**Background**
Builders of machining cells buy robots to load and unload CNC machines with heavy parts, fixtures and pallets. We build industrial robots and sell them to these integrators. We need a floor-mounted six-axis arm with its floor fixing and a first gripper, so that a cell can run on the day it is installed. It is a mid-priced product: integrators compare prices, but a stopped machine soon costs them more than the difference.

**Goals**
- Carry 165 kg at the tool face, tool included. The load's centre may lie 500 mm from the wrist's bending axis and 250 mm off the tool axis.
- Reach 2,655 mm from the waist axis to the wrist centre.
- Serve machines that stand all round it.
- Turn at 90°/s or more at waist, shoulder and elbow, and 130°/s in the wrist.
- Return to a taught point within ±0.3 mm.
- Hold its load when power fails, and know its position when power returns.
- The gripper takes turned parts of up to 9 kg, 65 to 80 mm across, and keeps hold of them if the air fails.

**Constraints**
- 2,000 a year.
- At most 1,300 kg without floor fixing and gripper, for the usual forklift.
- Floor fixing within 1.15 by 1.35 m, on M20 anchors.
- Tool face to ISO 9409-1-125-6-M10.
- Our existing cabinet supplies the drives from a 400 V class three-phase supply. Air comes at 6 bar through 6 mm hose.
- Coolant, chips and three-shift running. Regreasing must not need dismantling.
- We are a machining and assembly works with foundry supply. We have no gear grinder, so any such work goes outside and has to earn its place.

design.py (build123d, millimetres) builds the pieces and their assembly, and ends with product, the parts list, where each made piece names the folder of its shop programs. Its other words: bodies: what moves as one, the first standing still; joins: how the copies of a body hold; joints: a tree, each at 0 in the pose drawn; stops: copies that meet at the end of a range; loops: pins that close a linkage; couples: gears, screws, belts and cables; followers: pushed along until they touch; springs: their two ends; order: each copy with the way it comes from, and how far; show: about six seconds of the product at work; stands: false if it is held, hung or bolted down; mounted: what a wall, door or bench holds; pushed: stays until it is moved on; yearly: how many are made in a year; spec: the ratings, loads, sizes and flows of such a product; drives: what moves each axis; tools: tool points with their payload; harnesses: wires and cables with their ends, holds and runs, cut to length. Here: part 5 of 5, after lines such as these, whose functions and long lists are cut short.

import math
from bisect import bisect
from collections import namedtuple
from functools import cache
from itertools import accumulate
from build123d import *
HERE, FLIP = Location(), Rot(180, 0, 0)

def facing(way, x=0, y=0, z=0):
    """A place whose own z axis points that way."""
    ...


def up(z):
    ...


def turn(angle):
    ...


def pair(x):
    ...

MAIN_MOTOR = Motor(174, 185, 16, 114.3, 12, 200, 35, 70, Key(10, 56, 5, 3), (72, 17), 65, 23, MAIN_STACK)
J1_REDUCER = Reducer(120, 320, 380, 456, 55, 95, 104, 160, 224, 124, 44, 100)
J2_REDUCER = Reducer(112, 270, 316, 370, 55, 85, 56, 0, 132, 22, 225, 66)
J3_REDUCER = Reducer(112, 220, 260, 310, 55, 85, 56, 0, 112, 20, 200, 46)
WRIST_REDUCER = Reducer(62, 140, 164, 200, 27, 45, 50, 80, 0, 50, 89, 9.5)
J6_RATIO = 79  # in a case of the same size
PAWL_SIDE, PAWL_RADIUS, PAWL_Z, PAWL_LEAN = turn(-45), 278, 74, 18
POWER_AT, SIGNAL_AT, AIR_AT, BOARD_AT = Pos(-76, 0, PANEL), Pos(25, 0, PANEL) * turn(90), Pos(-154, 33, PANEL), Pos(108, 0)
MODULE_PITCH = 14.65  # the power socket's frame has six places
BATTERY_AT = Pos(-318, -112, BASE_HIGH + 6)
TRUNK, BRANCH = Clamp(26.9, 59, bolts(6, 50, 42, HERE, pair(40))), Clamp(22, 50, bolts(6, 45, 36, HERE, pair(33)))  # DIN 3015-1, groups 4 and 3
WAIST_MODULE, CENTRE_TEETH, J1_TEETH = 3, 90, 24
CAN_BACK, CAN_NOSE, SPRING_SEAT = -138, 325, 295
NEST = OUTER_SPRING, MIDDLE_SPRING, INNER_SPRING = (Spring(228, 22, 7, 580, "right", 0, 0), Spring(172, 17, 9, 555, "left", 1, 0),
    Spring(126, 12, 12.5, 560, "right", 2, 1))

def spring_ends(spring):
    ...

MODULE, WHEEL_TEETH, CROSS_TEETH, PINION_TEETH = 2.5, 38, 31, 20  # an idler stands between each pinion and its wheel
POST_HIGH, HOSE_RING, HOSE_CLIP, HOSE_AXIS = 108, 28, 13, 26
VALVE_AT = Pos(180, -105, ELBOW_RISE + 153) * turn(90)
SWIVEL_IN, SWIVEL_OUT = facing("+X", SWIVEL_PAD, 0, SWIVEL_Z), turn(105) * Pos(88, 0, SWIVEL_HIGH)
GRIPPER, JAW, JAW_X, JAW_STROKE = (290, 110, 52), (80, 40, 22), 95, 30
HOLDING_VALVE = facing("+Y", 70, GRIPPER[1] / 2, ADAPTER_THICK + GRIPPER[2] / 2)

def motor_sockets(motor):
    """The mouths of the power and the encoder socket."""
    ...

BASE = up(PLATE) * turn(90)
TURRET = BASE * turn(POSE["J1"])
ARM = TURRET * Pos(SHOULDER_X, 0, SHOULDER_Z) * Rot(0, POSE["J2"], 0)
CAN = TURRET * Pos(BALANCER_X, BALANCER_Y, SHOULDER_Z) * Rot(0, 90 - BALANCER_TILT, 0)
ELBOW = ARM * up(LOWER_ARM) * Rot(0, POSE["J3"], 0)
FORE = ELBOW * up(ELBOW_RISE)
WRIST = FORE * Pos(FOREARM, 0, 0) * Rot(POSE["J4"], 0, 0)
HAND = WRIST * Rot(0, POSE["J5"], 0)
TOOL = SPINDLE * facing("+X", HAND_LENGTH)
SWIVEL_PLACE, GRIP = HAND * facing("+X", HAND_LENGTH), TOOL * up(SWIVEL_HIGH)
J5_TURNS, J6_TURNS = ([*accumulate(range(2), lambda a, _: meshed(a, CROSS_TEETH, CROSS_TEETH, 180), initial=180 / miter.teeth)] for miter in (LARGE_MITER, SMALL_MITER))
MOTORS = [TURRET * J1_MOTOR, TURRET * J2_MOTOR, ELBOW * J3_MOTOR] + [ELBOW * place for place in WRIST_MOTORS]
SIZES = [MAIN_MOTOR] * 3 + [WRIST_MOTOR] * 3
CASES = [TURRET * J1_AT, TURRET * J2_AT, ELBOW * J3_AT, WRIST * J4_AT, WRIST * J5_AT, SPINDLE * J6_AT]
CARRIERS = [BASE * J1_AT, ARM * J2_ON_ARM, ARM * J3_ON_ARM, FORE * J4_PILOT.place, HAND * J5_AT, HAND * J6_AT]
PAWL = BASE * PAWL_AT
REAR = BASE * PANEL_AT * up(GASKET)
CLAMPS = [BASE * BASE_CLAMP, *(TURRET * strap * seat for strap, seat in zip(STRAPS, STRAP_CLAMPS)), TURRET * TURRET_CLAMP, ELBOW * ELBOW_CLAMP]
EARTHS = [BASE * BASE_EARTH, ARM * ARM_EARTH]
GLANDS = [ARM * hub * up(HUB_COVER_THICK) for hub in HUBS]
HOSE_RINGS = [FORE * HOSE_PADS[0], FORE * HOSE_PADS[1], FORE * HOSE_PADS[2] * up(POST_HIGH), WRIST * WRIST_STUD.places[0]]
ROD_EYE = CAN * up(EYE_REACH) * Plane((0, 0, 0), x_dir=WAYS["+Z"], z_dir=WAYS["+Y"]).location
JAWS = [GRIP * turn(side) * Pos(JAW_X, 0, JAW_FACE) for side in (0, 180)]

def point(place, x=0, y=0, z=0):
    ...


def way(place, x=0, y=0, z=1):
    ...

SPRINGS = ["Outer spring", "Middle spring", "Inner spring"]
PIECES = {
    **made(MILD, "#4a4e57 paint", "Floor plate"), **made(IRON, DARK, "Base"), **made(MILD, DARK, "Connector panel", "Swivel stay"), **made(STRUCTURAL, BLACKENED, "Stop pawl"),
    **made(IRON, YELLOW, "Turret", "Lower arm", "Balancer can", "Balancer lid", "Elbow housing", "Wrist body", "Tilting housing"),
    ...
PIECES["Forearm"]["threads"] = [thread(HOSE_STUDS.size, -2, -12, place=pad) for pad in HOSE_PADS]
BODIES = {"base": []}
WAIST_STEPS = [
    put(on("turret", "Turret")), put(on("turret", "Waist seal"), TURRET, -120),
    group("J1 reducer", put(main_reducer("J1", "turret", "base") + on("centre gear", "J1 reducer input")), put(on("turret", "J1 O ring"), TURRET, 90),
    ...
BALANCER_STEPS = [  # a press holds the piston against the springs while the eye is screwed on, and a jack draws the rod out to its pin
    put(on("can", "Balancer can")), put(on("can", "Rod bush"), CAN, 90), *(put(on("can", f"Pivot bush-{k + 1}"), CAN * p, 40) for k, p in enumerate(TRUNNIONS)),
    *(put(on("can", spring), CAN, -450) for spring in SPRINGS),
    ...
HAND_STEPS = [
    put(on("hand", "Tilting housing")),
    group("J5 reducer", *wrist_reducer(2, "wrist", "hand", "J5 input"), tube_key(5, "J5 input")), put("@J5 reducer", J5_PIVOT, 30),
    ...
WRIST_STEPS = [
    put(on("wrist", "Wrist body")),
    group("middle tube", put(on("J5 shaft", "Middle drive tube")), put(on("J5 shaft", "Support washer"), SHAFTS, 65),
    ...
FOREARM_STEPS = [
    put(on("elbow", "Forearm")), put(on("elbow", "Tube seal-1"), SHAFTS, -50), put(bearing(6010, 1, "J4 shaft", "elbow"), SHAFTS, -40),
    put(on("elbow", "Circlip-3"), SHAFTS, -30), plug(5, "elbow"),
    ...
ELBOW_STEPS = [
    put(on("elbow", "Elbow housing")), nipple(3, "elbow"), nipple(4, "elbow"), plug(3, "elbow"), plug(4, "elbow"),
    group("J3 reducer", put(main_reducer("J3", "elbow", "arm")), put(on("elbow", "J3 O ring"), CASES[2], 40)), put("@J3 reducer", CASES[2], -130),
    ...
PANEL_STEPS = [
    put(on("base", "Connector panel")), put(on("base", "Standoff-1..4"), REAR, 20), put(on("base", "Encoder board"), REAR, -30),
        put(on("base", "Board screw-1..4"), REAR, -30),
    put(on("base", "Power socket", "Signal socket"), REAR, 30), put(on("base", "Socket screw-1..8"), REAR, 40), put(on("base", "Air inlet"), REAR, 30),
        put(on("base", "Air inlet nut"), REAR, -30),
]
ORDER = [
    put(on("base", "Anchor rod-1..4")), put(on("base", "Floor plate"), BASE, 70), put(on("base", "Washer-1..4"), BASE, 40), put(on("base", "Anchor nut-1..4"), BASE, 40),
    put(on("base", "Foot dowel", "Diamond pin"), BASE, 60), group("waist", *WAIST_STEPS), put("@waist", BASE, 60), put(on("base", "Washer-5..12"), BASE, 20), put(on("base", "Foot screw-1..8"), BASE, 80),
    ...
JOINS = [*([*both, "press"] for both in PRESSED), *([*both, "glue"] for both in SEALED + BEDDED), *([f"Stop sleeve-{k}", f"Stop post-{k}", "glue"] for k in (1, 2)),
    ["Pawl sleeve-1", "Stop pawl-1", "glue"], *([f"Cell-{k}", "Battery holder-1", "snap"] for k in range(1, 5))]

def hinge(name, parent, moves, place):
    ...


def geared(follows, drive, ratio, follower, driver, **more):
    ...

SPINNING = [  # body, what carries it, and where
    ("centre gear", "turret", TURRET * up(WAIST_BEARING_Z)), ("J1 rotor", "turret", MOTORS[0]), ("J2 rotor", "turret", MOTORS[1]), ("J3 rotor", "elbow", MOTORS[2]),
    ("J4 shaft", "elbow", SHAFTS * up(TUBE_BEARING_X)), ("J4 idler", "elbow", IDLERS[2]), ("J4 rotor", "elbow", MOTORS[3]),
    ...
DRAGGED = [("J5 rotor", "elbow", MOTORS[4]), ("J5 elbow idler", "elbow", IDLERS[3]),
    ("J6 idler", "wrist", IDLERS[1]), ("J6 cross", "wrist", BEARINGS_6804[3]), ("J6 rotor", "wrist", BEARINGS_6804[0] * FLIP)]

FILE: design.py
JOINTS = [
    hinge("J1", "base", "turret", CARRIERS[0]), hinge("J2", "turret", "arm", CASES[1] * FLIP), hinge("J3", "arm", "elbow", CASES[2] * FLIP),
    hinge("J4", "elbow", "wrist", CASES[3]), hinge("J5", "wrist", "hand", CASES[4]), hinge("J6", "hand", "flange", CASES[5]),
    *(hinge(body, parent, body, place) for body, parent, place in SPINNING),
    *(hinge(moves, carrier, moves, place) for body, parent, place in DRAGGED for moves, carrier in ((f"{body} drag", parent), (body, f"{body} drag"))),
    {**hinge("stop pawl", "base", "pawl", PAWL), "range": [0, 2 * PAWL_LEAN]},
    {**hinge("balancer swing", "turret", "can", CAN * facing("+Y")), "range": [-24, 16]},
    {"name": "balancer stroke", "type": "slide", "on": "can", "moves": "rod", "at": point(CAN, z=CAN_NOSE), "axis": way(CAN), "range": [-7, 178]},
    *({"name": f"jaw {k + 1}", "type": "slide", "on": "flange", "moves": f"jaw {k + 1}", "at": point(jaw), "axis": way(jaw, -1, 0, 0), "range": [0, JAW_STROKE]}
        for k, jaw in enumerate(JAWS)),
]
WHEEL_RATIO, PINION_RATIO = WHEEL_TEETH / CROSS_TEETH, CROSS_TEETH / PINION_TEETH
COUPLES = [
    geared("centre gear", "J1", -J1_REDUCER.ratio, "J1 reducer input-1", "J1 reducer crank-1", unit=True),
    geared("J1 rotor", "centre gear", CENTRE_TEETH / J1_TEETH, "J1 pinion-1", "Centre gear-1"),
    geared("J2 rotor", "J2", J2_REDUCER.ratio, "J2 reducer input-1", "J2 reducer crank-1", unit=True),
    geared("J3 rotor", "J3", -J3_REDUCER.ratio, "J3 reducer input-1", "J3 reducer crank-1", unit=True),
    geared("J4 discs", "J4", -1, "Wrist reducer disc-1", "J4 reducer case-1", unit=True),
    geared("J4 shaft", "J4 discs", -WRIST_REDUCER.ratio, "J4 reducer input-1", "Wrist reducer disc-1", unit=True),
    geared("J4 idler", "J4 shaft", -WHEEL_RATIO, "Idler gear-3", "J4 wheel-1"), geared("J4 rotor", "J4 idler", -PINION_RATIO, "J4 pinion-1", "Idler gear-3"),
    geared("J5 input", "J5", 1 - WRIST_REDUCER.ratio, "J5 reducer input-1", "Wrist reducer disc-2", unit=True),
    geared("J5 idler", "J5 input", -1, "Idler gear-1", "J5 gear-2"), geared("J5 cross", "J5 idler", -1, "J5 gear-1", "Idler gear-1"),
    geared("J5 shaft", "J5 cross", -1, "Large miter gear-1", "Large miter gear-2"),
    *(couple for share, drive, sense in (("", "J5 shaft", 1), (" drag", "J4", -1)) for couple in (
        geared("J5 elbow idler" + share, drive, sense * WHEEL_RATIO, "Idler gear-4", "J5 wheel-1"),
        geared("J5 rotor" + share, "J5 elbow idler" + share, -PINION_RATIO, "J5 pinion-1", "Idler gear-4"))),
    geared("J6 discs", "J6", -1, "J6 reducer disc-1", "J6 reducer case-1", unit=True),
    geared("J6 input", "J6 discs", -J6_RATIO, "J6 reducer input-1", "J6 reducer disc-1", unit=True),
    geared("J6 pivot", "J6 input", -1, "Small miter gear-3", "Small miter gear-4"),
    *(couple for share, drive in (("", "J6 pivot"), (" drag", "J5")) for couple in (
        geared("J6 idler" + share, drive, -1, "Idler gear-2", "J6 gear-2"),
        geared("J6 cross" + share, "J6 idler" + share, -1, "J6 gear-1", "Idler gear-2"),
        geared("J6 rotor" + share, "J6 cross" + share, 1, "Small miter gear-1", "Small miter gear-2"))),
]
RATINGS = {"J1": (3900, 9800, 110), "J2": (5400, 12000, 96), "J3": (4400, 10000, 108), "J4": (1100, 2700, 150), "J5": (1100, 2700, 150), "J6": (780, 1900, 220)}  # N m rated and peak, degrees a second
DRAGGED_BY = {"J5": {"with": "J4"}, "J6": {"with": "J5"}}  # J6's motor turns with J4 too
DRIVES = [
    *({"joint": joint, "by": [f"{'Main' if k < 3 else 'Wrist'} motor {piece}-{k % 3 + 1}" for piece in ("stator", "rotor")], "rated": rated, "peak": peak,
        "speed": speed, "brake": True, **DRAGGED_BY.get(joint, {})}
      for k, (joint, (rated, peak, speed)) in enumerate(RATINGS.items())),
    *({"joint": f"jaw {k}", "by": ["Gripper body-1", f"Gripper jaw-{k}"], "rated": 900, "peak": 900, "speed": 100} for k in (1, 2)),
]


# ================================================================ wiring
# The cabinet (left out) holds the breakers and fuses, the six-axis amplifier, the brake relays and the stop circuit, whose two contactors cut the amplifier's supply and drop all brakes.
# Rails: motors 400 V three-phase from the amplifier, 18 A each for J1 to J3 and 9 A each for J4 to J6; at top speed they induce 355 V at most.
# Brakes 90 V DC, 0.4 A each. Motors and brakes go through the power socket: J1 to J3 have a 40 A module each, J4 to J6 a 16 A module that also carries two brakes.
# Encoders 5 V, 0.25 A each, their serial pairs and screens, the valve's output 24 V, 0.05 A, and the pressure switch's input: through the signal socket and the encoder board.
# The board earths the screens to the panel. Encoder backup 6 V from the four cells.
# Each motor has six fine-stranded cores (U, V, W, earth, brake pair), in closed sleeves all the way, and one encoder cable. Their earths bond turret and elbow; base and lower arm have their own.
# Air at 6 bar runs from the inlet to the valve, in slack loops over J4 and J5, and through the swivel to the gripper, which stays shut when the valve has no current.
# If the air fails, the gripper's check valves and spring keep the grip, and the pressure switch stops the program.
def end(copy, by, place, **more):
    return {"on": copy, "by": by, "at": point(place), "out": way(place), **({"row": way(place, 0, 1, 0)} if "pitch" in more else {}), **more}


def hold(copy, place):
    return {"by": copy, "at": point(place), "along": way(place)}


def closed(copy, place):
    """A hold of two shells that are closed round the laid harness."""
    return {**hold(copy, place), "after": copy}


def via(frame, *spots):
    return [point(frame, *spot) for spot in spots]


def run(cover, *stations):
    return {"via": list(stations), "cover": cover}


PLUG_EXITS = [way(TURRET, 0, 1, 0), way(TURRET, 0, 1, -0.3), way(ELBOW, 0, 1, 0.6), way(ELBOW, 1, 0, 0.6), way(ELBOW, 1, 0, 0.6), way(ELBOW, 1, 0, 0)]
MOTOR_PINS = (1, 2, 6, 3, 4, 5)  # of U, V, W, earth and the brake pair; the plugs have 5 + PE inserts, whose third place is the leading earth contact
ARM_ENDS, ARM_WIRES, ARM_CABLES = {}, [], []
for axis, (place, motor, leaving) in enumerate(zip(MOTORS, SIZES, PLUG_EXITS), 1):
    large, (power, encoder) = motor is MAIN_MOTOR, motor_sockets(motor)
    housing, (amps, section) = f"{'Main' if large else 'Wrist'} motor housing-{(axis - 1) % 3 + 1}", (18, 4) if large else (9, 1.5)
    module = REAR * POWER_AT * facing("-Z", MODULE_PITCH * (3.5 - axis), 0, -12)
    contacts = [point(module, x, 7 * (row - 1.5)) for x, _ in ([(0, 0)] if large else pair(6)) for row in range(4)]
    ARM_ENDS |= {
        f"socket{axis}": end("Power socket-1", "ferrule", module, pins={str(pin): spot for pin, spot in enumerate(contacts, 1)}),
        f"motor{axis}": end(housing, "M23 6" if large else "M17 6", place * power, exit=leaving, keyed="axis label"),
        f"board{axis}": {"board": "Encoder board-1", "ref": f"J{axis}", "keyed": "numbered sleeves, and tails cut to their own socket"},
        f"encoder{axis}": end(housing, "M12 8", place * encoder, exit=leaving, keyed="axis label"),
    }
    leads = [(f"U{axis}", section, "black", amps), (f"V{axis}", section, "brown", amps), (f"W{axis}", section, "grey", amps),
        ("PE", section, "green-yellow", 0), (f"BRAKE{axis}+", 0.5, "red", 0.4), (f"BRAKE{axis}-", 0.5, "white", 0.4)]
    cores = [("+5V_ENC", "red", 0.25), (f"RQ{axis}", "green", 0.02), ("VBAT", "grey", 0.01), ("GND", "black", 0.25), (f"XRQ{axis}", "yellow", 0.02),
        ("SHIELD", "screen", 0)]
    sources = [f"socket{axis + 3}.{pin + 2}" if large and pin > 4 else f"socket{axis}.{pin}" for pin in range(1, 7)]
    ARM_WIRES += [[net, source, f"motor{axis}.{pin}", f"{mm2} mm2 {colour} PTFE flex 600 V", load]
        for source, pin, (net, mm2, colour, load) in zip(sources, MOTOR_PINS, leads)]
    ARM_CABLES.append({"kind": "5x0.25 twisted-pair screened robot cable", "d": 5.5, "from": f"board{axis}", "to": f"encoder{axis}",
                       "cores": [[net, str(pin), str(pin), colour, load] for pin, (net, colour, load) in enumerate(cores, 1)]})

VALVE_NETS = ["VALVE", "AIR_OK", "VALVE_0V", "AIR_COM"]
SIGNAL_NETS = [*(f"RQ{axis}" for axis in range(1, 7)), "+5V", "+5V", "BAT_SENSE", *VALVE_NETS[:2],
    *(f"XRQ{axis}" for axis in range(1, 7)), "GND", "GND", "SHIELD", *VALVE_NETS[2:]]
VALVE, HOSE = ELBOW * VALVE_AT, {"kind": "black PU hose 6x4", "d": 6}
ARM_HARNESS = {
    "name": "Arm", "after": "Wrist motor screw-8",
    "ends": {
        **ARM_ENDS, "output": {"board": "Encoder board-1", "ref": "J9"}, "solenoid": end("Gripper valve-1", "M8 4", VALVE * facing("+Y", -44, 13, 16)),
        "inlet": end("Air inlet-1", "fitting", REAR * AIR_AT * facing("-Z", z=-16)), "supply": end("Gripper valve-1", "fitting", VALVE * facing("+Y", 0, 16, 12)),
        "earth": end("Power socket-1", "ferrule", REAR * POWER_AT * facing("-Z", 49, 0, -12), pitch=8),
        "base earth": end("Earth screw-1", "ring M6", EARTHS[0] * facing("-X"), row=way(EARTHS[0])),
            "arm earth": end("Earth screw-2", "ring M6", EARTHS[1] * facing("+X"), row=way(EARTHS[1])),
    },
    "holds": {
        **{name: closed(f"Trunk clamp-{k + 1}", CLAMPS[k] * facing("+Y", z=TRUNK.screws.grip / 2)) for k, name in enumerate(("base", "waist"))},
        **{name: closed(f"Branch clamp-{k + 1}", CLAMPS[k + 2] * facing("+Y", z=BRANCH.screws.grip / 2)) for k, name in enumerate(("wall", "turret", "elbow"))},
        "foot": closed("Gland-1", GLANDS[0] * up(7)), "head": closed("Gland-2", GLANDS[1] * up(7)),
    },
    "runs": [
        *(run("sleeve", f"socket{axis}", length, *via(BASE, (-285, -125, 30 + 12 * axis)), "base") for axis, length in enumerate((250, 235, 220, 210, 198, 200), 1)),
        *([f"board{axis}", length, *via(BASE, (-300, 0, 60), (-265, -140, 60)), "base"] for axis, length in enumerate((390, 410, 435, 420, 450, 400), 1)),
        ["output", 365, *via(BASE, (-300, 0, 60), (-265, -140, 60)), "base"], ["inlet", 240, *via(BASE, (-270, -160, 75)), "base"],
        ["earth", 270, *via(BASE, (-275, -130, 100)), "base"], ["earth", 295, *via(BASE, (-250, -160, 100)), "base earth"], ["foot", 200, "arm earth"],
        # 550 mm of this run stand upright on J1's axis, and a bow at each end shares the twist
        run("sleeve", "base", 920, *via(BASE, (-175, 0, 50), (-75, 0, 35), (-8, 0, 110), (-8, 0, 250), (-5, 0, 400)), *via(TURRET, (10, 0, 510), (30, 0, 635)), "waist"),
        run("sleeve", "waist", 215, *via(TURRET, (-100, 0, 655)), "wall", 335, *via(TURRET, (-80, 30, 440), (0, 90, 425), (60, 135, 430)), "turret"),
        run("sleeve", "waist", 290, *via(TURRET, (-100, -45, 685), (-180, -80, 665)), "motor1"), ["waist", 255, *via(TURRET, (-100, -45, 700), (-170, -80, 680)), "encoder1"],
        run("sleeve", "waist", 470, *via(TURRET, (-85, -35, 650), (-30, -55, 590), (125, -85, 630)), "motor2"),
        ["waist", 485, *via(TURRET, (-85, -45, 660), (-30, -55, 605), (125, -85, 645)), "encoder2"],
        run("sleeve", "turret", 600, *via(TURRET, (90, 340, 455), (190, 425, 550), (295, 380, 655)), "foot"),
        run("sleeve", "foot", 1220, *via(ARM, (10, 185, 90), (50, 200, 450), (5, 185, 985)), "head"),
        run("sleeve", "head", 830, *via(ELBOW, (40, 370, 55), (160, 335, 215), (220, 150, 360)), "elbow"),
        run("sleeve", "elbow", 700, *via(ELBOW, (-30, -55, 390), (-140, -72, 290), (-145, -72, 140)), "motor3"),
            ["elbow", 670, *via(ELBOW, (-30, -55, 390), (-140, -84, 290), (-145, -84, 140)), "encoder3"],
        run("sleeve", "elbow", 355, *via(ELBOW, (52, -130, 380)), "motor4"), ["elbow", 375, *via(ELBOW, (42, -130, 380)), "encoder4"],
        run("sleeve", "elbow", 500, *via(ELBOW, (76, -130, 380), (84, -240, 310)), "motor5"), ["elbow", 525, *via(ELBOW, (64, -130, 380), (72, -240, 310)), "encoder5"],
        run("sleeve", "elbow", 215, "motor6"), ["elbow", 235, "encoder6"], ["elbow", 250, *via(ELBOW, (88, -50, 396), (72, -125, 396)), "solenoid"],
            ["elbow", 180, "supply"],
    ],
    "wires": ARM_WIRES + [["PE", f"earth.{pin}", f"{link} earth.1", "4 mm2 green-yellow PTFE flex 600 V", 0] for pin, link in enumerate(("base", "arm"), 1)],
    "cables": [
        *ARM_CABLES, {**HOSE, "from": "inlet", "to": "supply"},
        {"kind": "4x0.25 robot cable", "d": 4.6, "from": "output", "to": "solenoid",
         "cores": [[net, str(pin), str(pin), colour, 0.05] for pin, (net, colour) in enumerate(zip(VALVE_NETS, ("brown", "white", "blue", "black")), 1)]},
    ],
}
BATTERY_HARNESS = {
    "name": "Battery", "after": "Battery holder-1",
    "ends": {"holder": end("Battery holder-1", "lead", BASE * BATTERY_AT * facing("-Z", 0, 38, 20) * turn(90), pitch=2.5),
        "board": {"board": "Encoder board-1", "ref": "J8"}},
    "runs": [["holder", 300, *via(BASE, (-318, -74, 135), (-320, 20, 125)), "board"]],
    "wires": [["BAT", "holder.1", "board.1", "AWG22 red", 0.05], ["GND", "holder.2", "board.2", "AWG22 black", 0.05]],
}
SIGNAL_BACK = REAR * SIGNAL_AT * facing("-Z", z=-12)
SIGNAL_HARNESS = {
    "name": "Signal", "after": "Socket screw-8",
    "ends": {"socket": end("Signal socket-1", "ferrule", SIGNAL_BACK, pins={str(k + 1): point(SIGNAL_BACK, 5 * (k // 4 - 2.5), 5 * (k % 4 - 1.5)) for k in range(len(SIGNAL_NETS))}),
        "board": {"board": "Encoder board-1", "ref": "J7"}},
    "runs": [["socket", 120, "board"]],
    "wires": [[net, f"socket.{pin}", f"board.{pin}", "AWG24 " + {"+5V": "red", "GND": "black"}.get(net, "white"), 0.75 if net in ("+5V", "GND") else 0.05]
        for pin, net in enumerate(SIGNAL_NETS, 1)],
}
DRESS_HOSES = {  # one opens the gripper and one shuts it
    "name": "Wrist air",
    "ends": {"valve": end("Gripper valve-1", "fitting", VALVE * facing("+X", 40, 0, 12), pitch=14),
        "swivel": end("Swivel ring-1", "fitting", SWIVEL_PLACE * SWIVEL_IN * turn(90), pitch=14, exit=way(HAND, -1, 0, 1))},
    "holds": {f"ring{k + 1}": hold(f"Hose ring-{k + 1}" if k < 3 else "Hose clip-1", place * facing("+X", z=HOSE_AXIS)) for k, place in enumerate(HOSE_RINGS)},
    "runs": [run("sleeve", "valve", 205, "ring1"), run("yellow conduit 20", "ring1", 231, "ring2", 371, "ring3"),
        run("yellow sleeve", "ring3", 900, *via(FORE, (1000, 50, 160), (1040, 170, 20), (1000, 300, -20), (920, 250, 70), (1030, 135, 95)), "ring4"),
        run("sleeve", "ring4", 740, *via(WRIST, (-60, 120, 130), (60, 115, 140), (145, 115, 20), (100, 120, -130)), "swivel")],
    "cables": [{**HOSE, "from": "valve", "to": "swivel"}] * 2,
}
TOOL_HOSES = {
    "name": "Tool air",
    "ends": {"swivel": end("Swivel rotor-1", "fitting", TOOL * SWIVEL_OUT, pitch=12),
        "gripper": end("Gripper body-1", "fitting", GRIP * HOLDING_VALVE * facing("-X", -22, 0, 24), pitch=14)},
    "runs": [["swivel", 100, "gripper"]],
    "cables": [{**HOSE, "from": "swivel", "to": "gripper"}] * 2,
}
HARNESSES = [ARM_HARNESS, BATTERY_HARNESS, SIGNAL_HARNESS, DRESS_HOSES, TOOL_HOSES]

product = {
    "name": "Six-axis industrial robot arm, 165 kg, 2655 mm",
    "yearly": 2000,
    "pieces": PIECES, "bodies": BODIES, "joins": JOINS, "joints": JOINTS, "couples": COUPLES, "drives": DRIVES, "order": ORDER, "harnesses": HARNESSES,
    "loops": [{"between": ["rod", "arm"], "at": point(ROD_EYE), "axis": way(ROD_EYE)}],
    "springs": [{"copy": f"{name}-1", "from": ["rod", point(CAN, z=back)], "to": ["can", point(CAN, z=front)]} for name, (back, front) in zip(SPRINGS, map(spring_ends, NEST))],
    "followers": [{"joint": "stop pawl", "between": ["Pawl sleeve-1", "Turret-1"], "pushed": True}],
    "stops": [*({"joint": f"jaw {k}", "at": end, "between": [f"Gripper jaw-{k}", "Gripper body-1"]} for k in (1, 2) for end in (0, JAW_STROKE)),
        *({"joint": "stop pawl", "at": end, "between": ["Stop pawl-1", "Base-1"]} for end in (0, 2 * PAWL_LEAN))],
    "tools": [{"on": "Tool flange-1", "at": point(TOOL), "payload_kg": 165}],
    "stands": False, "mounted": ["Floor plate-1", *(f"Anchor rod-{k}" for k in range(1, 5))],
    "show": [
        {"move": {"J2": 35, "J3": -22, "J5": -14, "J6": 35}, "seconds": 1.2},
        {"move": {"jaw 1": 25, "jaw 2": 25}, "seconds": 0.4},
        {"move": {"J2": 0, "J3": 0, "J4": 90, "J5": -30}, "seconds": 1},
        {"move": {"J1": -85, "J2": 50, "J3": -5, "J4": 0, "J5": -45, "J6": 125}, "seconds": 1.6},
        {"move": {"jaw 1": 0, "jaw 2": 0}, "seconds": 0.4},
        {"move": {"J1": 0, "J2": 0, "J3": 0, "J5": 0, "J6": 0}, "seconds": 1.6},
    ],
    "spec": {"grams": 1_170_000 + 287_000 + 10_000, "mates": [["Tool flange-1", "PCD 125"]]},  # robot, floor plate and gripper
}
